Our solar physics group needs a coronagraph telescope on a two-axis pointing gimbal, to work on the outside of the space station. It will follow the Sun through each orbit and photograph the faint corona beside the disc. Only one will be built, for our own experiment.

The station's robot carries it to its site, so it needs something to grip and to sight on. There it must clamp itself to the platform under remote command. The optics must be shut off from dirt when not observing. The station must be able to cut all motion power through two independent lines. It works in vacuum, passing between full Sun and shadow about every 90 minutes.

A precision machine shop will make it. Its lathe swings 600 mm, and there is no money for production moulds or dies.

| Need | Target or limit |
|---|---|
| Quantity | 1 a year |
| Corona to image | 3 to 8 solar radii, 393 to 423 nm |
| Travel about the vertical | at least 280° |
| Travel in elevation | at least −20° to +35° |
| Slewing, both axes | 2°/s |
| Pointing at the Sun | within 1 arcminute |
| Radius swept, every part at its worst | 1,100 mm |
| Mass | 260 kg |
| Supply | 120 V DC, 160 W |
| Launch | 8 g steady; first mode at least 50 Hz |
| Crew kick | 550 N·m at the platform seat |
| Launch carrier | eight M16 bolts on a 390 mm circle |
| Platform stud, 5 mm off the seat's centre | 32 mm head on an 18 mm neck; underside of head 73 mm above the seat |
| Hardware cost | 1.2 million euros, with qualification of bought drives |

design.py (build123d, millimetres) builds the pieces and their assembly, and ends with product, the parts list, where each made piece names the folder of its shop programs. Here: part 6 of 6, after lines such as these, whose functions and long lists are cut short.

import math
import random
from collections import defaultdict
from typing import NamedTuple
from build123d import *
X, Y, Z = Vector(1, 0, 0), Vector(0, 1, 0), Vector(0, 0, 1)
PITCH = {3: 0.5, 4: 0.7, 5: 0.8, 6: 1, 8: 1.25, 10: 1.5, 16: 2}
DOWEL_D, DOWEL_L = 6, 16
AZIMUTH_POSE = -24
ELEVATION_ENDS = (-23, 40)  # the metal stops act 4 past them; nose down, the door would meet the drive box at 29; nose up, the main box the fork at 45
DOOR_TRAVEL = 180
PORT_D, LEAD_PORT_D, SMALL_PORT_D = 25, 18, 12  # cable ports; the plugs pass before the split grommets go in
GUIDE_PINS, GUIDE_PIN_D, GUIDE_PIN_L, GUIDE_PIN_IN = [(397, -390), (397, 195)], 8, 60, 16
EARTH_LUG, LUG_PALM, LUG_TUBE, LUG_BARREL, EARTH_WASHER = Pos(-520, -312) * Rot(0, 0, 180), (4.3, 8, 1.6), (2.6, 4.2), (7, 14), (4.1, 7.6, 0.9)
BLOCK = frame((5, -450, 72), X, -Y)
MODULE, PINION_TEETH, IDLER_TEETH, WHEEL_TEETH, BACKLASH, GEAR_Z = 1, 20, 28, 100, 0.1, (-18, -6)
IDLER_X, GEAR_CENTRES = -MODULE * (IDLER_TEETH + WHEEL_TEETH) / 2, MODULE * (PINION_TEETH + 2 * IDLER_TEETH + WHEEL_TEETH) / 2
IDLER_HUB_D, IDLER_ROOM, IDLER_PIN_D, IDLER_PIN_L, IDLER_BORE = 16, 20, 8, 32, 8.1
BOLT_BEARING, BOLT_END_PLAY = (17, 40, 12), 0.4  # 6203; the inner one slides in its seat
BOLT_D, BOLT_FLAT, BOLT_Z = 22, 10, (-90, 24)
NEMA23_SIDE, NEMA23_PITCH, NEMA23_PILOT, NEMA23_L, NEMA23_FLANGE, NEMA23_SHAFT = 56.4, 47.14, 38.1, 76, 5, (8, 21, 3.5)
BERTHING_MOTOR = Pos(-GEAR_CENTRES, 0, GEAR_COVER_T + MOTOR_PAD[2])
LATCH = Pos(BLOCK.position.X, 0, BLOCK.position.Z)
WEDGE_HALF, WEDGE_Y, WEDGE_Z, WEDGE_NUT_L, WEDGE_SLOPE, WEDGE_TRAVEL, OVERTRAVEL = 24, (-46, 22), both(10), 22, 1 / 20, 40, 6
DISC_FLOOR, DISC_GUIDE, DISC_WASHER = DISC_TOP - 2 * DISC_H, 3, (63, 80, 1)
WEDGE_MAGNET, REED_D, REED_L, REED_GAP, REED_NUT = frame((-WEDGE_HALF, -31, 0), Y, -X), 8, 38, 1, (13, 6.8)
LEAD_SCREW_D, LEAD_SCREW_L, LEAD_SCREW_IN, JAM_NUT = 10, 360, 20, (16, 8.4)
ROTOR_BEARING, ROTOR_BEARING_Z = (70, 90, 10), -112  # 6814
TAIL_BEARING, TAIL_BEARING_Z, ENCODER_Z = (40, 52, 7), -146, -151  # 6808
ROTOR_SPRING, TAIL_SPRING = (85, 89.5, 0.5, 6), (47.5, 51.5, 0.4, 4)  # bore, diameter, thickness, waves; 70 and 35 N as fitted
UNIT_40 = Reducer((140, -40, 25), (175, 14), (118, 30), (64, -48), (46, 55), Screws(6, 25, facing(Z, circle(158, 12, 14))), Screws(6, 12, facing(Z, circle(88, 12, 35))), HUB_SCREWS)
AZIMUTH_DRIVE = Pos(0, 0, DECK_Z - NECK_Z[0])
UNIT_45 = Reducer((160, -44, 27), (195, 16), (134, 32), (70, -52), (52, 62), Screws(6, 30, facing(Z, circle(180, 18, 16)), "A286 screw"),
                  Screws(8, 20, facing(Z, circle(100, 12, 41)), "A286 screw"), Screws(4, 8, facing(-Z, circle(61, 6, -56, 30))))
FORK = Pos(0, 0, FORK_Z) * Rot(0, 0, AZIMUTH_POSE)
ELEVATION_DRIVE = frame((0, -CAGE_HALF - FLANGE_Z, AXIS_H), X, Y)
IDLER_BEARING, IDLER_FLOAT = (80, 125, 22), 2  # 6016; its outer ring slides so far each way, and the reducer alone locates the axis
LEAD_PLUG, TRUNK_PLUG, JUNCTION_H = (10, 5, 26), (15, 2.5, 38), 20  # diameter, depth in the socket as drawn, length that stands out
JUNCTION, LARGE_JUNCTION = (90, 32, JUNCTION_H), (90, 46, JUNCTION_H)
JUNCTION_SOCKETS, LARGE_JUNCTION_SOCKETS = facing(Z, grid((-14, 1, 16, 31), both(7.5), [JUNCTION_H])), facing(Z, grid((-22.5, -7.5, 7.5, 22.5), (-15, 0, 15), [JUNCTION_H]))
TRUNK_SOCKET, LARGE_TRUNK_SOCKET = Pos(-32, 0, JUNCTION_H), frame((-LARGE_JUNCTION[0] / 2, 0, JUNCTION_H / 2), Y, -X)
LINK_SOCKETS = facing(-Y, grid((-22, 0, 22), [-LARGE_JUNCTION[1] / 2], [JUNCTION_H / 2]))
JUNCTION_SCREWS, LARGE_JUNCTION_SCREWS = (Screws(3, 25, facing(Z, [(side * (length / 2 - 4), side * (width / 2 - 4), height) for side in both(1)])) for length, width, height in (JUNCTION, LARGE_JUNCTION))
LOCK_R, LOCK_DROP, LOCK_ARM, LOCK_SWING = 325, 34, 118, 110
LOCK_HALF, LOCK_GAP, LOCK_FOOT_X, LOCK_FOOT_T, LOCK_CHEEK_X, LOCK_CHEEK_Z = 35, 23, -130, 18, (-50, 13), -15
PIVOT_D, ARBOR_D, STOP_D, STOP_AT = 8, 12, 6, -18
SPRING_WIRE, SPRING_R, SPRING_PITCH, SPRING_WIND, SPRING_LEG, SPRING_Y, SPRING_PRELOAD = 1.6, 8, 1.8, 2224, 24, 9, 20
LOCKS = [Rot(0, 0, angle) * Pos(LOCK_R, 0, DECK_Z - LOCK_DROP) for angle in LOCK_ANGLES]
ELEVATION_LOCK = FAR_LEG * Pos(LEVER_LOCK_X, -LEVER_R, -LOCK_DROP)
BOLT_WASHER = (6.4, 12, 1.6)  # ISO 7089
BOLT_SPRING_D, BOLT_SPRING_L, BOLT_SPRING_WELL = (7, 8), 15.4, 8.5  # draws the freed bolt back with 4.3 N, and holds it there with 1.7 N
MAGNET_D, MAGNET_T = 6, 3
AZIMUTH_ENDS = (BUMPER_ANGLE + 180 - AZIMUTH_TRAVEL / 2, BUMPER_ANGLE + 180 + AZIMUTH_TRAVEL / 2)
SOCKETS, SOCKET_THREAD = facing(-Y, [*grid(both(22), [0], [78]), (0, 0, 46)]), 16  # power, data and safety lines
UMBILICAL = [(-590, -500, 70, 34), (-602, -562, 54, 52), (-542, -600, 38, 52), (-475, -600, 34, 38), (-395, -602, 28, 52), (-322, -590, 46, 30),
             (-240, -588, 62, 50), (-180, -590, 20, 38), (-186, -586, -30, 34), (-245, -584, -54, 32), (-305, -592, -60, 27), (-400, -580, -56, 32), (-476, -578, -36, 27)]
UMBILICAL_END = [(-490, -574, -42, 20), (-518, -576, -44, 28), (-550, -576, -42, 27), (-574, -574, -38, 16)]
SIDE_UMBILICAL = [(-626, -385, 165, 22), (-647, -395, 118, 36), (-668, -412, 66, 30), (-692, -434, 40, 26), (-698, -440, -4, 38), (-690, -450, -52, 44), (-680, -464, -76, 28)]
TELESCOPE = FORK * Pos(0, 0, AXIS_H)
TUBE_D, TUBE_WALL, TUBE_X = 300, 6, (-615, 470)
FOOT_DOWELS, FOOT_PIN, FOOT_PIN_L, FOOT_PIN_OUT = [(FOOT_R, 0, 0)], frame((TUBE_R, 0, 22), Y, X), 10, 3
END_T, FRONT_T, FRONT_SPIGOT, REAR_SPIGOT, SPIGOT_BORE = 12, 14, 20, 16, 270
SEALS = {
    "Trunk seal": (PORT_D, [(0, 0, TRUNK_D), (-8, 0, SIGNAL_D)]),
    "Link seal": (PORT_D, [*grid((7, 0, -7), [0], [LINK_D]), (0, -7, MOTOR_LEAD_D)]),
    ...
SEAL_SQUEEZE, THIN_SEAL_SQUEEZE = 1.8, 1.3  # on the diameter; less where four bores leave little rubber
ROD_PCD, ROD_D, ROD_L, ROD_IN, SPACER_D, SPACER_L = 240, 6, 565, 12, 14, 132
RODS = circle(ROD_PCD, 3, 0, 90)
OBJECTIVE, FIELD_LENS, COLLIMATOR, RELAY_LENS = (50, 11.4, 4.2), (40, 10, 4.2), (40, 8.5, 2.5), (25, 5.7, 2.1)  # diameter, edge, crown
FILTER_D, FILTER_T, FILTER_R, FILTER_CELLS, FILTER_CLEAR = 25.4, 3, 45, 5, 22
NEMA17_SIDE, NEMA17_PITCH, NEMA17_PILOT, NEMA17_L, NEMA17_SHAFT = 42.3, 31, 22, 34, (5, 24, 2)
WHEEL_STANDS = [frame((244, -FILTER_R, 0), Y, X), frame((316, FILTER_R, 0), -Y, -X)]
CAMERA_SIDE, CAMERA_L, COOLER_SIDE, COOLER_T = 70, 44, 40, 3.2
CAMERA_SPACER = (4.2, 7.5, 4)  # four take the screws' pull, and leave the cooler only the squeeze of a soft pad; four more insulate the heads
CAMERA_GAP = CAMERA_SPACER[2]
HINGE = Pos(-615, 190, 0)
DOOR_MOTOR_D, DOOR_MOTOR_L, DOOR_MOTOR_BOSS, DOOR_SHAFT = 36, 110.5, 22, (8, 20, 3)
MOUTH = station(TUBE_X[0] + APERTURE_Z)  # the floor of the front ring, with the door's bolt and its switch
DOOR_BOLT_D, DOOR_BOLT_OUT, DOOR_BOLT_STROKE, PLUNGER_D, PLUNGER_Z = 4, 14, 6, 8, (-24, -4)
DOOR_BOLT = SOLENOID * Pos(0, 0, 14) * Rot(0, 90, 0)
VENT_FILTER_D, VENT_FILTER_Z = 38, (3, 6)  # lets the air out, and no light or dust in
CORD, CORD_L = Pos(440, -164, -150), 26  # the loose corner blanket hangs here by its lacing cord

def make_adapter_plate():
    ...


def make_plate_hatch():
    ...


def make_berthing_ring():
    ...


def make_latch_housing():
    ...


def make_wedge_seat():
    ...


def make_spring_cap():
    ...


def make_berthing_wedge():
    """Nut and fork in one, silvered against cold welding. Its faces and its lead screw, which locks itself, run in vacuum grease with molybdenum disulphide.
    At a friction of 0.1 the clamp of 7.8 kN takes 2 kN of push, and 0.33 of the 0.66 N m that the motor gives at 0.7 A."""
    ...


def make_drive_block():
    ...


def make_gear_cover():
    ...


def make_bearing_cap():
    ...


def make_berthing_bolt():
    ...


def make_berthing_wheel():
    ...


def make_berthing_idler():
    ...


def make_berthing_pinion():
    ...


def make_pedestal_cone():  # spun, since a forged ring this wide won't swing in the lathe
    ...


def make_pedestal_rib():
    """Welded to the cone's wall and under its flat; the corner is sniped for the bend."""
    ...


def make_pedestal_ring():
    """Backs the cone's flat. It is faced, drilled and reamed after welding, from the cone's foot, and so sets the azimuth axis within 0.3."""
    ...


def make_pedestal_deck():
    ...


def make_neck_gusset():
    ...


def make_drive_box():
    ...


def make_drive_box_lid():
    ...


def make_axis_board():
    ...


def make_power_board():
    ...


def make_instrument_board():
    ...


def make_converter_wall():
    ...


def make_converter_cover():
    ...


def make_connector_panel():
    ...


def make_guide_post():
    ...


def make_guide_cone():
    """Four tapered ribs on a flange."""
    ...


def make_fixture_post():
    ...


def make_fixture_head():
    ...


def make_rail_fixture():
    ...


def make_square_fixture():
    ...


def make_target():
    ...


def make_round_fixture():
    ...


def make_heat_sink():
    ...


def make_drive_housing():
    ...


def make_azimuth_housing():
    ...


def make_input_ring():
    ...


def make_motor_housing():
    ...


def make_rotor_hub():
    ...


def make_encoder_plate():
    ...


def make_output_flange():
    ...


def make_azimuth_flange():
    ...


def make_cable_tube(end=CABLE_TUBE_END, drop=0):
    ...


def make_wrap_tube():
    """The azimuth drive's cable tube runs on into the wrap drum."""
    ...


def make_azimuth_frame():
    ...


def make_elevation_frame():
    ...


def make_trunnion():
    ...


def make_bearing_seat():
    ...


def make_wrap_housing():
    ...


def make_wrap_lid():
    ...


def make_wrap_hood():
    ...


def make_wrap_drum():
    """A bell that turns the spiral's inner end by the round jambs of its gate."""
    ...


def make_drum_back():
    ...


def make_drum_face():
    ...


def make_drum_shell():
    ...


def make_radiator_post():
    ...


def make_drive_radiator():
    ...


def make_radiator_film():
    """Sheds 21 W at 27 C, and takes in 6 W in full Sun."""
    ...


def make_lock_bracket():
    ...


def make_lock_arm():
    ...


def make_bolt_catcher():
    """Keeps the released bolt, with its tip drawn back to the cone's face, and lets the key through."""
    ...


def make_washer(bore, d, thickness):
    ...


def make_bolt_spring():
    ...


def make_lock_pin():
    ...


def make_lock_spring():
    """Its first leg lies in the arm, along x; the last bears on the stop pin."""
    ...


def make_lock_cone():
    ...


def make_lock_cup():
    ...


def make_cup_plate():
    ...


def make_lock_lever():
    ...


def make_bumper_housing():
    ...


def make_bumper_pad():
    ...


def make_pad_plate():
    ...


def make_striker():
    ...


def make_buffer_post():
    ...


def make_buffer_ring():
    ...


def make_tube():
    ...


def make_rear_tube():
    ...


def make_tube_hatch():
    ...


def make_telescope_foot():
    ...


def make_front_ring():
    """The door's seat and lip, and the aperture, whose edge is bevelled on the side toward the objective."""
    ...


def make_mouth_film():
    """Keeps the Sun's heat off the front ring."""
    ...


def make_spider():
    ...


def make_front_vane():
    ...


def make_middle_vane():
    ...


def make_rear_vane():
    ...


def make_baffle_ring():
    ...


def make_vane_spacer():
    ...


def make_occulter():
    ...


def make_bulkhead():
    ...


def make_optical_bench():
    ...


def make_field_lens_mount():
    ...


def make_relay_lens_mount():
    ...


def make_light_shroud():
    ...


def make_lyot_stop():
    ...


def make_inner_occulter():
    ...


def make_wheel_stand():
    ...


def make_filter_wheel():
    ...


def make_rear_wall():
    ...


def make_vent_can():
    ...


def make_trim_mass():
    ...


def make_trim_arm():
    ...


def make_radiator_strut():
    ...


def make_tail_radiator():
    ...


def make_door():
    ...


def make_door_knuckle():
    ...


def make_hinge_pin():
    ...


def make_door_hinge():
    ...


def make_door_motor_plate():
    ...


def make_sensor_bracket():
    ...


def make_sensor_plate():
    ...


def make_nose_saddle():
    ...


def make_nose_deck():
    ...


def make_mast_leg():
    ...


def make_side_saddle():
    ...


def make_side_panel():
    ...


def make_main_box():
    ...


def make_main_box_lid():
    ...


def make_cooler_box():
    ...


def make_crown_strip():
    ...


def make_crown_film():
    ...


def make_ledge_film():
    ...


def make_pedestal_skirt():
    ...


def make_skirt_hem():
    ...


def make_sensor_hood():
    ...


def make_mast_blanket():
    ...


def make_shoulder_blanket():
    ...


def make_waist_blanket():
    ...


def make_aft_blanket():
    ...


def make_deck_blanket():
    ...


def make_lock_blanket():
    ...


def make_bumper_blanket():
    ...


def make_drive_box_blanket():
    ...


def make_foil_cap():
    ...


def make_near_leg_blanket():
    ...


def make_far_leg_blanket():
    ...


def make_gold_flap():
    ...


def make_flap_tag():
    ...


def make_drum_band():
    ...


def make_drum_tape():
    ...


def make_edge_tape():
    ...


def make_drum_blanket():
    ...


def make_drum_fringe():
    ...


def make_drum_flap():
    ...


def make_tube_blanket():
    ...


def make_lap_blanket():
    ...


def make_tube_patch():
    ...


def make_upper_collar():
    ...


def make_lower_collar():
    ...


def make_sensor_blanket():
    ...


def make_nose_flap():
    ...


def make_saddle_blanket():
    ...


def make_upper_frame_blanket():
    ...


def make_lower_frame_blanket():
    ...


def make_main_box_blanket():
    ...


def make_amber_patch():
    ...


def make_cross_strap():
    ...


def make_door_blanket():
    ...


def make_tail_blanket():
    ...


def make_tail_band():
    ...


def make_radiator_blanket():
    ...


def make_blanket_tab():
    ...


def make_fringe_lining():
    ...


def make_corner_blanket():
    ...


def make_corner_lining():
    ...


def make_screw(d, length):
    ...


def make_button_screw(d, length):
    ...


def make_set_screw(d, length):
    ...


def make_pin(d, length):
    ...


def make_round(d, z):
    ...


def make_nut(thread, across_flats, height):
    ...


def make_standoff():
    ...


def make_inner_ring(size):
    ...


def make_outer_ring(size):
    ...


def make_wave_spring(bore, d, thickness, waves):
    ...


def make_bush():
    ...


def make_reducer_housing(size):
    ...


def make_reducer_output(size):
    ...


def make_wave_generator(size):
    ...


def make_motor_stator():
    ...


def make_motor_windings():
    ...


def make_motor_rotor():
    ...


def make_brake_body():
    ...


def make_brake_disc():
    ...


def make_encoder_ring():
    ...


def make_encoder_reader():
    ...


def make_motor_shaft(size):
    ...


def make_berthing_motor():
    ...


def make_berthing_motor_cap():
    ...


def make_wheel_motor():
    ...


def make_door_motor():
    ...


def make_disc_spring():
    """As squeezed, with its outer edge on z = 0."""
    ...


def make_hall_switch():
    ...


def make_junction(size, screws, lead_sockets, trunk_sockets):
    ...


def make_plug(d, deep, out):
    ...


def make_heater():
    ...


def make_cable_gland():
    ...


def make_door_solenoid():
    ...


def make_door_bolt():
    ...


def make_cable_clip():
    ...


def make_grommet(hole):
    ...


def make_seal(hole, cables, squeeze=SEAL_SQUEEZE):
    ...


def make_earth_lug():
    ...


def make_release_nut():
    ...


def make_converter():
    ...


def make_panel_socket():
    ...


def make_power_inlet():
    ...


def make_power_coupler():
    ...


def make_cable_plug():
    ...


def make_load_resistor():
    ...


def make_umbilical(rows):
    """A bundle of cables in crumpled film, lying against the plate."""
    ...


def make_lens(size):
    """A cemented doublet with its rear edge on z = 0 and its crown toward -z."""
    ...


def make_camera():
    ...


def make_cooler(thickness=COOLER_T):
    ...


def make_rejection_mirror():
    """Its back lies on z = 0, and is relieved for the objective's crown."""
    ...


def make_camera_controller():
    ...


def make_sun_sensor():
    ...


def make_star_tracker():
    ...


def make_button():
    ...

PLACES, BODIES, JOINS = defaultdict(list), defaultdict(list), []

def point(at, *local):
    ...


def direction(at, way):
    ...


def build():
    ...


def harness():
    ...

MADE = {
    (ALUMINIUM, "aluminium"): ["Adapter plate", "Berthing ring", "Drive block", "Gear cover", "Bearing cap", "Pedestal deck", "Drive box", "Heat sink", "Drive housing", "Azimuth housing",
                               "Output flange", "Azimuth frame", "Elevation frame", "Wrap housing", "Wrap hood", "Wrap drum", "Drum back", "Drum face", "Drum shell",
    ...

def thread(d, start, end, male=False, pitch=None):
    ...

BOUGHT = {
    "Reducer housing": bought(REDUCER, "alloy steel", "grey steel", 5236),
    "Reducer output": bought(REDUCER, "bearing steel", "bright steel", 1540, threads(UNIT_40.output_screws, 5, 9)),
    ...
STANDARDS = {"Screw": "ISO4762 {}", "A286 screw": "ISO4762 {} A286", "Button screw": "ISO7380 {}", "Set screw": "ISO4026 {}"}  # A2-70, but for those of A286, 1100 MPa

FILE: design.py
def bill():
    pieces = {name: {"folder": name.lower().replace(" ", "_"), "material": material, "finish": finish} for (material, finish), names in MADE.items() for name in names}
    pieces["Tube"]["inside"] = pieces["Rear tube"]["inside"] = "black paint"
    pieces["Front ring"]["threads"] = [thread(ROD_D, (x, y, FRONT_SPIGOT), (x, y, FRONT_SPIGOT - ROD_IN - 2)) for x, y, _ in RODS]
    pieces["Berthing wedge"]["threads"] = [thread(LEAD_SCREW_D, (0, WEDGE_Y[0], 0), (0, WEDGE_Y[0] + WEDGE_NUT_L, 0))]
    pieces["Berthing bolt"]["threads"] = [thread(LEAD_SCREW_D, (0, 0, BOLT_Z[0]), (0, 0, BOLT_Z[0] + LEAD_SCREW_IN + 3))]
    for name in PLACES:
        kind, _, size = name.rpartition(" ")
        if kind in STANDARDS:
            pieces[name] = {"bought": STANDARDS[kind].format(size), "finish": "stainless steel"}
    return pieces | BOUGHT


def copies(name, piece):
    return [place * piece for place in PLACES[name]]


def hinge(name, on, moves, at, axis=Z, **more):
    return {"name": name, "type": "hinge", "on": on, "moves": moves, "at": point(at, 0, 0, 0), "axis": direction(at, axis), **more}


def slide(name, on, at, axis, ends):
    return hinge(name, on, name, at, axis, range=list(ends)) | {"type": "slide"}


if __name__ == "__main__":
    order = build()
    assembly = Compound(children=[
        *copies("Adapter plate", make_adapter_plate()),  # Adapter plate
        *copies("Berthing ring", make_berthing_ring()),  # Berthing ring
        *copies("Guide pin", make_pin(GUIDE_PIN_D, GUIDE_PIN_L)),  # Guide pin
        *copies("Latch housing", make_latch_housing()),  # Latch housing
        *copies("Wedge seat", make_wedge_seat()),  # Wedge seat
        *copies("Disc spring", make_disc_spring()),  # Disc spring
        *copies("Disc washer", make_washer(*DISC_WASHER)),  # Disc washer
        *copies("Spring cap", make_spring_cap()),  # Spring cap
        *copies("Berthing wedge", make_berthing_wedge()),  # Berthing wedge
        *copies("Reed switch", make_round(REED_D, (0, REED_L))),  # Reed switch
        *copies("Reed nut", make_nut(REED_D, *REED_NUT)),  # Reed nut
        *copies("Drive block", make_drive_block()),  # Drive block
        *copies("Bolt bearing outer ring", make_outer_ring(BOLT_BEARING)),  # Bolt bearing outer ring
        *copies("Bolt bearing inner ring", make_inner_ring(BOLT_BEARING)),  # Bolt bearing inner ring
        *copies("Berthing bolt", make_berthing_bolt()),  # Berthing bolt
        *copies("Berthing wheel", make_berthing_wheel()),  # Berthing wheel
        *copies("Idler pin", make_pin(IDLER_PIN_D, IDLER_PIN_L)),  # Idler pin
        *copies("Berthing idler", make_berthing_idler()),  # Berthing idler
        *copies("Gear cover", make_gear_cover()),  # Gear cover
        *copies("Berthing motor", make_berthing_motor()),  # Berthing motor
        *copies("Berthing motor cap", make_berthing_motor_cap()),  # Berthing motor cap
        *copies("Berthing motor shaft", make_motor_shaft(NEMA23_SHAFT)),  # Berthing motor shaft
        *copies("Berthing pinion", make_berthing_pinion()),  # Berthing pinion
        *copies("Bearing cap", make_bearing_cap()),  # Bearing cap
        *copies("Lead screw", make_round(LEAD_SCREW_D, (-LEAD_SCREW_L, 0))),  # Lead screw
        *copies("Jam nut", make_nut(LEAD_SCREW_D, *JAM_NUT)),  # Jam nut
        *copies("Grommet", make_grommet(PORT_D)),  # Grommet
        *copies("Drive box", make_drive_box()),  # Drive box
        *copies("Heater", make_heater()),  # Heater
        *copies("Small grommet", make_grommet(SMALL_PORT_D)),  # Small grommet
        *copies("Standoff", make_standoff()),  # Standoff
        *copies("Axis board", make_axis_board()),  # Axis board
        *copies("Drive box lid", make_drive_box_lid()),  # Drive box lid
        *copies("Drive box blanket", make_drive_box_blanket()),  # Drive box blanket
        *copies("Foil cap", make_foil_cap()),  # Foil cap
        *copies("Converter", make_converter()),  # Converter
        *copies("Power board", make_power_board()),  # Power board
        *copies("Converter wall", make_converter_wall()),  # Converter wall
        *copies("Converter cover", make_converter_cover()),  # Converter cover
        *copies("Connector panel", make_connector_panel()),  # Connector panel
        *copies("Power inlet", make_power_inlet()),  # Power inlet
        *copies("Panel socket", make_panel_socket()),  # Panel socket
        *copies("Socket nut", make_nut(SOCKET_THREAD, 19, 3)),  # Socket nut
        *copies("Earth lug", make_earth_lug()),  # Earth lug
        *copies("Earth washer", make_washer(*EARTH_WASHER)),  # Earth washer
        *copies("Power coupler", make_power_coupler()),  # Power coupler
        *copies("Safety inlet", make_power_inlet()),  # Safety inlet
        *copies("Safety coupler", make_power_coupler()),  # Safety coupler
        *copies("Cable plug", make_cable_plug()),  # Cable plug
        *copies("Cable clip", make_cable_clip()),  # Cable clip
        *copies("Guide cone", make_guide_cone()),  # Guide cone
        *copies("Guide post", make_guide_post()),  # Guide post
        *copies("Wrap hood", make_wrap_hood()),  # Wrap hood
        *copies("Wrap housing", make_wrap_housing()),  # Wrap housing

        *copies("Junction", make_junction(JUNCTION, JUNCTION_SCREWS, JUNCTION_SOCKETS, [TRUNK_SOCKET])),  # Junction
        *copies("Lead plug", make_plug(*LEAD_PLUG)),  # Lead plug
        *copies("Trunk plug", make_plug(*TRUNK_PLUG)),  # Trunk plug
        *copies("Pedestal cone", make_pedestal_cone()),  # Pedestal cone
        *copies("Pedestal ring", make_pedestal_ring()),  # Pedestal ring
        *copies("Pedestal rib", make_pedestal_rib()),  # Pedestal rib
        *copies("Pedestal deck", make_pedestal_deck()),  # Pedestal deck
        *copies("Pedestal skirt", make_pedestal_skirt()),  # Pedestal skirt
        *copies("Skirt hem", make_skirt_hem()),  # Skirt hem
        *copies("Drive housing", make_drive_housing()),  # Drive housing
        *copies("Reducer housing", make_reducer_housing(UNIT_40)),  # Reducer housing
        *copies("Reducer output", make_reducer_output(UNIT_40)),  # Reducer output
        *copies("Wave generator", make_wave_generator(UNIT_40)),  # Wave generator
        *copies("Azimuth housing", make_azimuth_housing()),  # Azimuth housing
        *copies("Azimuth reducer housing", make_reducer_housing(UNIT_45)),  # Azimuth reducer housing
        *copies("Azimuth reducer output", make_reducer_output(UNIT_45)),  # Azimuth reducer output
        *copies("Azimuth wave generator", make_wave_generator(UNIT_45)),  # Azimuth wave generator
        *copies("Input ring", make_input_ring()),  # Input ring
        *copies("Rotor hub", make_rotor_hub()),  # Rotor hub
        *copies("Motor rotor", make_motor_rotor()),  # Motor rotor
        *copies("Motor housing", make_motor_housing()),  # Motor housing
        *copies("Rotor wave spring", make_wave_spring(*ROTOR_SPRING)),  # Rotor wave spring
        *copies("Rotor bearing outer ring", make_outer_ring(ROTOR_BEARING)),  # Rotor bearing outer ring
        *copies("Rotor bearing inner ring", make_inner_ring(ROTOR_BEARING)),  # Rotor bearing inner ring
        *copies("Motor stator", make_motor_stator()),  # Motor stator
        *copies("Motor windings", make_motor_windings()),  # Motor windings
        *copies("Brake body", make_brake_body()),  # Brake body
        *copies("Brake disc", make_brake_disc()),  # Brake disc
        *copies("Output flange", make_output_flange()),  # Output flange
        *copies("Azimuth flange", make_azimuth_flange()),  # Azimuth flange
        *copies("Cable tube", make_cable_tube()),  # Cable tube
        *copies("Wrap tube", make_wrap_tube()),  # Wrap tube
        *copies("Dowel", make_pin(DOWEL_D, DOWEL_L)),  # Dowel
        *copies("Encoder plate", make_encoder_plate()),  # Encoder plate
        *copies("Tail wave spring", make_wave_spring(*TAIL_SPRING)),  # Tail wave spring
        *copies("Tail bearing outer ring", make_outer_ring(TAIL_BEARING)),  # Tail bearing outer ring
        *copies("Tail bearing inner ring", make_inner_ring(TAIL_BEARING)),  # Tail bearing inner ring
        *copies("Encoder ring", make_encoder_ring()),  # Encoder ring
        *copies("Encoder reader", make_encoder_reader()),  # Encoder reader
        *copies("Wrap drum", make_wrap_drum()),  # Wrap drum
        *copies("Cable gland", make_cable_gland()),  # Cable gland
        *copies("Deck blanket", make_deck_blanket()),  # Deck blanket
        *copies("Neck gusset", make_neck_gusset()),  # Neck gusset
        *copies("Lock bracket", make_lock_bracket()),  # Lock bracket
        *copies("Lock arm", make_lock_arm()),  # Lock arm
        *copies("Lock cone", make_lock_cone()),  # Lock cone
        *copies("Bolt spring", make_bolt_spring()),  # Bolt spring
        *copies("Bolt washer", make_washer(*BOLT_WASHER)),  # Bolt washer
        *copies("Bolt catcher", make_bolt_catcher()),  # Bolt catcher
        *copies("Lock spring", make_lock_spring()),  # Lock spring
        *copies("Lock pin", make_lock_pin()),  # Lock pin
        *copies("Stop pin", make_pin(STOP_D, 2 * LOCK_HALF)),  # Stop pin
        *copies("Lock blanket", make_lock_blanket()),  # Lock blanket
        *copies("Bumper housing", make_bumper_housing()),  # Bumper housing
        *copies("Bumper pad", make_bumper_pad()),  # Bumper pad
        *copies("Pad plate", make_pad_plate()),  # Pad plate
        *copies("Bumper blanket", make_bumper_blanket()),  # Bumper blanket
        *copies("Hall switch", make_hall_switch()),  # Hall switch
        *copies("Azimuth frame", make_azimuth_frame()),  # Azimuth frame
        *copies("Striker", make_striker()),  # Striker
        *copies("Magnet", make_round(MAGNET_D, (0, MAGNET_T))),  # Magnet
        *copies("Cup plate", make_cup_plate()),  # Cup plate
        *copies("Lock cup", make_lock_cup()),  # Lock cup
        *copies("Release nut", make_release_nut()),  # Release nut
        *copies("Buffer post", make_buffer_post()),  # Buffer post
        *copies("Buffer ring", make_buffer_ring()),  # Buffer ring
        *copies("Elevation frame", make_elevation_frame()),  # Elevation frame
        *copies("Trunnion", make_trunnion()),  # Trunnion
        *copies("Bearing seat", make_bearing_seat()),  # Bearing seat
        *copies("Idler bearing outer ring", make_outer_ring(IDLER_BEARING)),  # Idler bearing outer ring
        *copies("Idler bearing inner ring", make_inner_ring(IDLER_BEARING)),  # Idler bearing inner ring
        *copies("Far leg blanket", make_far_leg_blanket()),  # Far leg blanket
        *copies("Wrap lid", make_wrap_lid()),  # Wrap lid
        *copies("Lock lever", make_lock_lever()),  # Lock lever
        *copies("Tube", make_tube()),  # Tube
        *copies("Rear tube", make_rear_tube()),  # Rear tube
        *copies("Foot pin", make_pin(DOWEL_D, FOOT_PIN_L)),  # Foot pin
        *copies("Trunk seal", make_seal(*SEALS["Trunk seal"])),  # Trunk seal
        *copies("Link seal", make_seal(*SEALS["Link seal"])),  # Link seal
        *copies("Camera seal", make_seal(*SEALS["Camera seal"])),  # Camera seal
        *copies("Single seal", make_seal(*SEALS["Single seal"])),  # Single seal
        *copies("Twin seal", make_seal(*SEALS["Twin seal"])),  # Twin seal
        *copies("Fourfold seal", make_seal(*SEALS["Fourfold seal"], THIN_SEAL_SQUEEZE)),  # Fourfold seal
        *copies("Lead grommet", make_grommet(LEAD_PORT_D)),  # Lead grommet
        *copies("Telescope foot", make_telescope_foot()),  # Telescope foot
        *copies("Rear wall", make_rear_wall()),  # Rear wall
        *copies("Radiator strut", make_radiator_strut()),  # Radiator strut
        *copies("Vent can", make_vent_can()),  # Vent can
        *copies("Vent filter", make_round(VENT_FILTER_D, VENT_FILTER_Z)),  # Vent filter
        *copies("Cooler", make_cooler()),  # Cooler
        *copies("Gap pad", make_cooler(CAMERA_GAP - COOLER_T)),  # Gap pad
        *copies("Insulating spacer", make_washer(*CAMERA_SPACER)),  # Insulating spacer
        *copies("Camera", make_camera()),  # Camera
        *copies("Optical bench", make_optical_bench()),  # Optical bench
        *copies("Relay lens mount", make_relay_lens_mount()),  # Relay lens mount
        *copies("Light shroud", make_light_shroud()),  # Light shroud
        *copies("Relay lens", make_lens(RELAY_LENS)),  # Relay lens
        *copies("Field lens mount", make_field_lens_mount()),  # Field lens mount
        *copies("Field lens", make_lens(FIELD_LENS)),  # Field lens
        *copies("Collimator", make_lens(COLLIMATOR)),  # Collimator
        *copies("Lyot stop", make_lyot_stop()),  # Lyot stop
        *copies("Inner occulter", make_inner_occulter()),  # Inner occulter
        *copies("Wheel stand", make_wheel_stand()),  # Wheel stand
        *copies("Wheel motor", make_wheel_motor()),  # Wheel motor
        *copies("Wheel motor shaft", make_motor_shaft(NEMA17_SHAFT)),  # Wheel motor shaft
        *copies("Filter wheel", make_filter_wheel()),  # Filter wheel
        *copies("Filter", make_round(FILTER_D, (0, FILTER_T))),  # Filter
        *copies("Large junction", make_junction(LARGE_JUNCTION, LARGE_JUNCTION_SCREWS, LARGE_JUNCTION_SOCKETS, [LARGE_TRUNK_SOCKET, *LINK_SOCKETS])),  # Large junction
        *copies("Bulkhead", make_bulkhead()),  # Bulkhead
        *copies("Objective", make_lens(OBJECTIVE)),  # Objective
        *copies("Rejection mirror", make_rejection_mirror()),  # Rejection mirror
        *copies("Vane spacer", make_vane_spacer()),  # Vane spacer
        *copies("Front vane", make_front_vane()),  # Front vane
        *copies("Middle vane", make_middle_vane()),  # Middle vane
        *copies("Rear vane", make_rear_vane()),  # Rear vane
        *copies("Baffle ring", make_baffle_ring()),  # Baffle ring
        *copies("Front ring", make_front_ring()),  # Front ring
        *copies("Mouth film", make_mouth_film()),  # Mouth film
        *copies("Door solenoid", make_door_solenoid()),  # Door solenoid
        *copies("Door bolt", make_door_bolt()),  # Door bolt
        *copies("Tie rod", make_round(ROD_D, (-ROD_L, 0))),  # Tie rod
        *copies("Spider", make_spider()),  # Spider
        *copies("Occulter", make_occulter()),  # Occulter
        *copies("Tie rod nut", make_nut(ROD_D, 10, 5.2)),  # Tie rod nut
        *copies("Tube hatch", make_tube_hatch()),  # Tube hatch
        *copies("Shoulder blanket", make_shoulder_blanket()),  # Shoulder blanket
        *copies("Tube blanket", make_tube_blanket()),  # Tube blanket
        *copies("Lap blanket", make_lap_blanket()),  # Lap blanket
        *copies("Tube patch", make_tube_patch()),  # Tube patch
        *copies("Button", make_button()),  # Button
        *copies("Upper frame blanket", make_upper_frame_blanket()),  # Upper frame blanket
        *copies("Lower frame blanket", make_lower_frame_blanket()),  # Lower frame blanket
        *copies("Waist blanket", make_waist_blanket()),  # Waist blanket
        *copies("Aft blanket", make_aft_blanket()),  # Aft blanket
        *copies("Tail blanket", make_tail_blanket()),  # Tail blanket
        *copies("Blanket tab", make_blanket_tab()),  # Blanket tab
        *copies("Radiator blanket", make_radiator_blanket()),  # Radiator blanket
        *copies("Tail band", make_tail_band()),  # Tail band
        *copies("Trim arm", make_trim_arm()),  # Trim arm
        *copies("Trim mass", make_trim_mass()),  # Trim mass
        *copies("Tail radiator", make_tail_radiator()),  # Tail radiator
        *copies("Star tracker", make_star_tracker()),  # Star tracker
        *copies("Mast leg", make_mast_leg()),  # Mast leg
        *copies("Mast blanket", make_mast_blanket()),  # Mast blanket
        *copies("Door hinge", make_door_hinge()),  # Door hinge
        *copies("Hinge bush", make_bush()),  # Hinge bush
        *copies("Door knuckle", make_door_knuckle()),  # Door knuckle
        *copies("Hinge pin", make_hinge_pin()),  # Hinge pin
        *copies("Door motor plate", make_door_motor_plate()),  # Door motor plate
        *copies("Door motor", make_door_motor()),  # Door motor
        *copies("Door motor shaft", make_motor_shaft(DOOR_SHAFT)),  # Door motor shaft
        *copies("Door", make_door()),  # Door
        *copies("Door blanket", make_door_blanket()),  # Door blanket
        *copies("Sensor bracket", make_sensor_bracket()),  # Sensor bracket
        *copies("Sensor plate", make_sensor_plate()),  # Sensor plate
        *copies("Sun sensor", make_sun_sensor()),  # Sun sensor
        *copies("Sensor hood", make_sensor_hood()),  # Sensor hood
        *copies("Sensor blanket", make_sensor_blanket()),  # Sensor blanket
        *copies("Nose saddle", make_nose_saddle()),  # Nose saddle
        *copies("Saddle blanket", make_saddle_blanket()),  # Saddle blanket
        *copies("Upper collar", make_upper_collar()),  # Upper collar
        *copies("Lower collar", make_lower_collar()),  # Lower collar
        *copies("Nose flap", make_nose_flap()),  # Nose flap
        *copies("Nose deck", make_nose_deck()),  # Nose deck
        *copies("Round fixture", make_round_fixture()),  # Round fixture
        *copies("Target", make_target()),  # Target
        *copies("Side saddle", make_side_saddle()),  # Side saddle
        *copies("Side panel", make_side_panel()),  # Side panel
        *copies("Camera controller", make_camera_controller()),  # Camera controller
        *copies("Cooler box", make_cooler_box()),  # Cooler box
        *copies("Crown film", make_crown_film()),  # Crown film
        *copies("Crown strip", make_crown_strip()),  # Crown strip
        *copies("Ledge film", make_ledge_film()),  # Ledge film
        *copies("Main box", make_main_box()),  # Main box
        *copies("Instrument board", make_instrument_board()),  # Instrument board
        *copies("Main box lid", make_main_box_lid()),  # Main box lid
        *copies("Main box blanket", make_main_box_blanket()),  # Main box blanket
        *copies("Amber patch", make_amber_patch()),  # Amber patch
        *copies("Cross strap", make_cross_strap()),  # Cross strap
        *copies("Corner blanket", make_corner_blanket()),  # Corner blanket
        *copies("Corner lining", make_corner_lining()),  # Corner lining
        *copies("Near leg blanket", make_near_leg_blanket()),  # Near leg blanket
        *copies("Gold flap", make_gold_flap()),  # Gold flap
        *copies("Flap tag", make_flap_tag()),  # Flap tag
        *copies("Drum back", make_drum_back()),  # Drum back
        *copies("Drum shell", make_drum_shell()),  # Drum shell
        *copies("Drum face", make_drum_face()),  # Drum face
        *copies("Drum band", make_drum_band()),  # Drum band
        *copies("Drum tape", make_drum_tape()),  # Drum tape
        *copies("Drum blanket", make_drum_blanket()),  # Drum blanket
        *copies("Drum fringe", make_drum_fringe()),  # Drum fringe
        *copies("Fringe lining", make_fringe_lining()),  # Fringe lining
        *copies("Drum flap", make_drum_flap()),  # Drum flap
        *copies("Radiator post", make_radiator_post()),  # Radiator post
        *copies("Drive radiator", make_drive_radiator()),  # Drive radiator
        *copies("Radiator film", make_radiator_film()),  # Radiator film
        *copies("Plate hatch", make_plate_hatch()),  # Plate hatch
        *copies("Fixture post", make_fixture_post()),  # Fixture post
        *copies("Fixture head", make_fixture_head()),  # Fixture head
        *copies("Rail fixture", make_rail_fixture()),  # Rail fixture
        *copies("Square fixture", make_square_fixture()),  # Square fixture
        *copies("Edge tape", make_edge_tape()),  # Edge tape
        *copies("Heat sink", make_heat_sink()),  # Heat sink
        *copies("Load resistor", make_load_resistor()),  # Load resistor
        *copies("Power umbilical", make_umbilical(UMBILICAL)),  # Power umbilical
        *copies("Umbilical plug", make_umbilical(UMBILICAL_END)),  # Umbilical plug
        *copies("Data umbilical", make_umbilical(SIDE_UMBILICAL)),  # Data umbilical
        *copies("Button screw M4x8", make_button_screw(4, 8)),  # Button screw M4x8
        *copies("Button screw M4x10", make_button_screw(4, 10)),  # Button screw M4x10
        *copies("Button screw M4x12", make_button_screw(4, 12)),  # Button screw M4x12
        *copies("Screw M3x6", make_screw(3, 6)),  # Screw M3x6
        *copies("Screw M3x8", make_screw(3, 8)),  # Screw M3x8
        *copies("Screw M3x10", make_screw(3, 10)),  # Screw M3x10
        *copies("Screw M3x12", make_screw(3, 12)),  # Screw M3x12
        *copies("Screw M3x20", make_screw(3, 20)),  # Screw M3x20
        *copies("Screw M3x25", make_screw(3, 25)),  # Screw M3x25
        *copies("Screw M4x8", make_screw(4, 8)),  # Screw M4x8
        *copies("Screw M4x10", make_screw(4, 10)),  # Screw M4x10
        *copies("Screw M4x12", make_screw(4, 12)),  # Screw M4x12
        *copies("Screw M4x16", make_screw(4, 16)),  # Screw M4x16
        *copies("Screw M4x20", make_screw(4, 20)),  # Screw M4x20
        *copies("Screw M4x25", make_screw(4, 25)),  # Screw M4x25
        *copies("Screw M4x30", make_screw(4, 30)),  # Screw M4x30
        *copies("Screw M4x40", make_screw(4, 40)),  # Screw M4x40
        *copies("Screw M5x8", make_screw(5, 8)),  # Screw M5x8
        *copies("Screw M5x12", make_screw(5, 12)),  # Screw M5x12
        *copies("Screw M5x16", make_screw(5, 16)),  # Screw M5x16
        *copies("Screw M5x20", make_screw(5, 20)),  # Screw M5x20
        *copies("Screw M5x25", make_screw(5, 25)),  # Screw M5x25
        *copies("Screw M5x30", make_screw(5, 30)),  # Screw M5x30
        *copies("Screw M5x45", make_screw(5, 45)),  # Screw M5x45
        *copies("Screw M6x12", make_screw(6, 12)),  # Screw M6x12
        *copies("Screw M6x16", make_screw(6, 16)),  # Screw M6x16
        *copies("Screw M6x20", make_screw(6, 20)),  # Screw M6x20
        *copies("Screw M6x25", make_screw(6, 25)),  # Screw M6x25
        *copies("Screw M6x30", make_screw(6, 30)),  # Screw M6x30
        *copies("Screw M6x40", make_screw(6, 40)),  # Screw M6x40
        *copies("Screw M6x45", make_screw(6, 45)),  # Screw M6x45
        *copies("Screw M8x20", make_screw(8, 20)),  # Screw M8x20
        *copies("Screw M8x25", make_screw(8, 25)),  # Screw M8x25
        *copies("Screw M8x30", make_screw(8, 30)),  # Screw M8x30
        *copies("Screw M8x55", make_screw(8, 55)),  # Screw M8x55
        *copies("Screw M10x30", make_screw(10, 30)),  # Screw M10x30
        *copies("A286 screw M6x30", make_screw(6, 30)),  # A286 screw M6x30
        *copies("A286 screw M8x20", make_screw(8, 20)),  # A286 screw M8x20
        *copies("Set screw M4x5", make_set_screw(4, 5)),  # Set screw M4x5
        *copies("Set screw M4x8", make_set_screw(4, 8)),  # Set screw M4x8
        *copies("Set screw M6x10", make_set_screw(6, 10)),  # Set screw M6x10
    ])

    stowed, lead, wedge_ends = {"azimuth": -90 - AZIMUTH_POSE}, PITCH[LEAD_SCREW_D] / 360, (-OVERTRAVEL, WEDGE_TRAVEL)
    locks = [("right lock", "base", LOCKS[0], 2), ("left lock", "base", LOCKS[1], 1), ("elevation lock", "fork", FORK * ELEVATION_LOCK, 3)]
    spring_tips = (Pos(SPRING_LEG, -SPRING_R, 0), Rot(0, 0, -SPRING_WIND) * Pos(-SPRING_LEG, -SPRING_R, -SPRING_PITCH * SPRING_WIND / 360))
    product = {
        "name": "CODEX Sun-tracking gimbal with coronagraph",
        "yearly": 1,
        "pieces": bill(),
        "bodies": dict(BODIES),
        "joins": JOINS,
        # Each pair is clamped on the bench, and its dowel holes are reamed through the first piece into the second.
        "tolerances": {"together": [["Gear cover", "Drive block"], ["Bearing cap", "Gear cover"], ["Pedestal cone", "Adapter plate"], ["Pedestal deck", "Pedestal ring"],
                                    ["Azimuth frame", "Azimuth flange"], ["Elevation frame", "Output flange"], ["Trunnion", "Elevation frame"], ["Bulkhead", "Optical bench"]]},
        "joints": [
            hinge("azimuth", "base", "fork", AZIMUTH_DRIVE, range=[end - 90 - AZIMUTH_POSE for end in AZIMUTH_ENDS]),
            hinge("elevation", "fork", "telescope", TELESCOPE, Y, range=list(ELEVATION_ENDS)),
            hinge("azimuth rotor", "base", "azimuth rotor", AZIMUTH_DRIVE),
            hinge("elevation rotor", "fork", "elevation rotor", FORK * ELEVATION_DRIVE),
            hinge("door", "telescope", "door", TELESCOPE * HINGE, -Z, range=[0, DOOR_TRAVEL], after={"door bolt": DOOR_BOLT_STROKE}),
            slide("door bolt", "telescope", TELESCOPE * MOUTH * DOOR_BOLT, -Z, (0, DOOR_BOLT_STROKE)),
            hinge("front wheel", "telescope", "front wheel", TELESCOPE * WHEEL_STANDS[0]),
            hinge("rear wheel", "telescope", "rear wheel", TELESCOPE * WHEEL_STANDS[1]),
            *[hinge(name, on, name, at, -Y, range=[0, LOCK_SWING], **({"after": stowed} if on == "base" else {})) for name, on, at, _ in locks],
            hinge("berthing pinion", "base", "berthing pinion", BLOCK * BERTHING_MOTOR, range=sorted(-end / lead * WHEEL_TEETH / PINION_TEETH for end in wedge_ends)),
            hinge("berthing idler", "base", "berthing idler", BLOCK * Pos(IDLER_X, 0)),
            hinge("berthing bolt", "base", "berthing bolt", BLOCK),
            slide("berthing wedge", "base", LATCH, -Y, wedge_ends),
            {"name": "lacing cord", "type": "cord", "on": "telescope", "moves": "corner blanket", "at": point(TELESCOPE * CORD), "axis": [0, 0, -1], "range": [0, 1]},
        ],
        "stops": [
            *[{"joint": name, "at": 0, "between": [f"Lock arm-{k}", f"Stop pin-{k}"]} for k, (name, *_) in enumerate(locks, 1)],
            *[{"joint": name, "at": LOCK_SWING, "between": [f"Lock cone-{k}", f"Lock cup-{cup}"]} for k, (name, _, _, cup) in enumerate(locks, 1)],
            {"joint": "door", "at": 0, "between": ["Door-1", "Front ring-1"]},
            *[{"joint": "door bolt", "at": end, "between": ["Door bolt-1", "Door solenoid-1"]} for end in (0, DOOR_BOLT_STROKE)],
            *[{"joint": "berthing wedge", "at": end, "between": ["Berthing wedge-1", "Latch housing-1"]} for end in wedge_ends],
        ],
        "springs": [{"copy": f"Lock spring-{k}", "from": [on, point(PLACES["Lock spring"][k - 1] * spring_tips[1])], "to": [name, point(PLACES["Lock spring"][k - 1] * spring_tips[0])]}
                    for k, (name, on, _, _) in enumerate(locks, 1)]
        + [{"copy": f"Bolt spring-{k}", "from": [name, point(at, 0, 0, -BOLT_SPRING_L)], "to": [name, point(at)]} for k, ((name, *_), at) in enumerate(zip(locks, PLACES["Bolt spring"]), 1)],
        "bends": [[f"Corner {cloth}-1", f"{piece}-1"] for cloth in ("blanket", "lining") for piece in ("Bumper housing", "Bumper blanket", "Pedestal deck", "Deck blanket", "Pedestal skirt")],
        "couples": [
            {"follows": "azimuth rotor", "drive": "azimuth", "ratio": -160, "between": ["Azimuth wave generator-1", "Azimuth reducer output-1"], "unit": True},
            {"follows": "elevation rotor", "drive": "elevation", "ratio": -160, "between": ["Wave generator-1", "Reducer output-1"], "unit": True},
            {"follows": "berthing idler", "drive": "berthing pinion", "ratio": -PINION_TEETH / IDLER_TEETH, "between": ["Berthing idler-1", "Berthing pinion-1"]},
            {"follows": "berthing bolt", "drive": "berthing idler", "ratio": -IDLER_TEETH / WHEEL_TEETH, "between": ["Berthing wheel-1", "Berthing idler-1"]},
            {"follows": "berthing wedge", "drive": "berthing bolt", "ratio": -lead, "between": ["Berthing wedge-1", "Lead screw-1"]},
        ],
        # Pointing drives: 50 N m at a steady 0.43 A, and 86 N m at the driver's limit of 0.61 A. Their back-EMF holds a runaway to 7 degrees a second, which the bumpers take.
        "drives": [
            {"joint": "azimuth", "by": ["Motor stator-1", "Motor rotor-1"], "rated": 50, "peak": 80, "speed": 2, "brake": True},
            {"joint": "elevation", "by": ["Motor stator-2", "Motor rotor-2"], "rated": 50, "peak": 80, "speed": 2, "brake": True},
            {"joint": "door", "by": ["Door motor-1", "Door motor shaft-1"], "rated": 3, "peak": 3, "speed": 20},
            {"joint": "door bolt", "by": ["Door solenoid-1", "Door bolt-1"], "rated": 8, "peak": 8, "speed": 60},
            {"joint": "front wheel", "by": ["Wheel motor-1", "Wheel motor shaft-1"], "rated": 0.13, "peak": 0.26, "speed": 60},
            {"joint": "rear wheel", "by": ["Wheel motor-2", "Wheel motor shaft-2"], "rated": 0.13, "peak": 0.26, "speed": 60},
            {"joint": "berthing pinion", "by": ["Berthing motor-1", "Berthing motor shaft-1"], "rated": 0.66, "peak": 0.66, "speed": 360},
        ],
        "tools": [{"on": "Front ring-1", "at": point(TELESCOPE, TUBE_X[0] - END_T, 0, 0), "payload_kg": 0}],  # the telescope is the payload
        # Supply rails
        #   120 V DC, 3.5 A, and the survival feed, 120 V DC, 1 A: station, power inlet, one fused converter channel each (28 V, 400 W and 100 W).
        #   28 V logic, 3 A fuse: power board, both axis boards and, by the telescope trunk, the instrument board.
        #   28 V drives: two stages of stop transistors in series on the power board, then a 5 A fuse and a core of its own for each axis board (2 A) and the
        #     instrument board (4.1 A). A stage conducts only while the station feeds 28 V to its own line (safety inlet), and its output is read back there.
        #     When either line is dropped, cut or grounded, the motors lose their supply and the brakes close.
        #   28 V auxiliary, 5 A fuse, behind the same stages: the load resistors (40 ohm), which take braking energy above 32 V.
        #   28 V latch, 5 A fuse: berthing motor (its driver set to 0.7 A), behind two more such stages, with their own lines and read-backs. It is dead while the telescope tracks,
        #     and runs with the drives disarmed.
        #   28 V survival, 5 A fuse, always on: 15 W heaters with thermostats at both actuators, in both boxes and on the bench.
        #   5 V, 1 A: a converter on each board.
        # Loads
        #   Azimuth motor (0.6 A), brake (0.45 A), encoder, two limit switches: axis board 1, pedestal trunk, pedestal junction.
        #   Elevation motor (0.6 A), brake, encoder, two limit switches: axis board 2, elevation trunk through the azimuth wrap and bore, drum junction.
        #   The toes' release nuts (1 A each, fired with the motor off): axis board 1, pedestal junction, leads through the azimuth wrap and bore.
        #   Door motor (1 A), door bolt (0.5 A), door switch, wheel steppers (1.3 A), index switches, Sun sensors, star tracker, the lever's release nut:
        #     instrument board, three links, bench junction.
        #   Camera and cooler: camera controller, fed by the instrument board.
        #   The wedge's two reed switches: power board, and on by the safety inlet to the station.
        # Data
        #   RS-485 carries commands and the pointing loop; the berthing motor listens only to the station, on another pair. The camera controller stores the frames and
        #     sends them by Ethernet, on two pairs through the boards to the data socket. The star tracker has a pair of its own to it, and the Sun sensors share
        #     another, on which each gives both axes of the Sun's error and says whether it sees the Sun.
        "cables": harness(),
        "order": order,
        "show": [
            {"move": {"door bolt": DOOR_BOLT_STROKE}, "seconds": 0.2},
            {"move": {"door": 170}, "seconds": 1},
            {"move": {"azimuth": -60, "elevation": -18}, "seconds": 1.2},
            {"move": {"azimuth": 30, "elevation": 24, "front wheel": 144, "rear wheel": 72}, "seconds": 1.8, "steady": True},
            {"move": {"azimuth": 120, "elevation": -10, "front wheel": 288, "rear wheel": 216}, "seconds": 1.8, "steady": True},
            {"move": {"azimuth": 0, "elevation": 0, "door": 0}, "seconds": 1.6},
            {"move": {"door bolt": 0}, "seconds": 0.2},
        ],
        "stands": False,
        "mounted": ["Berthing ring-1"],
        # Watts are the sum of the loads that run together. Launch is taken as 8 g, steady: 5.7 kN on each azimuth lock, 175 MPa in its foot, and about the locks' line
        # 3.6 kN m on the azimuth reducer's bearing, which bears 10 at rest. Its output screws, at 20 kN each, keep their face shut to 4.9 kN m; the fork's, at 12 kN, to 5.3;
        # those of its flange and of the neck, at 10 kN, to 7.3 and 8.8. Vibration is not worked out
        # On the station the latch keeps the berthing ring's seat shut to 576 N m, at its lowest clamp and in the worst direction, against 550 from a kick at the telescope.
        "spec": {"grams": 220000, "volts": 120, "watts": 160},
    }
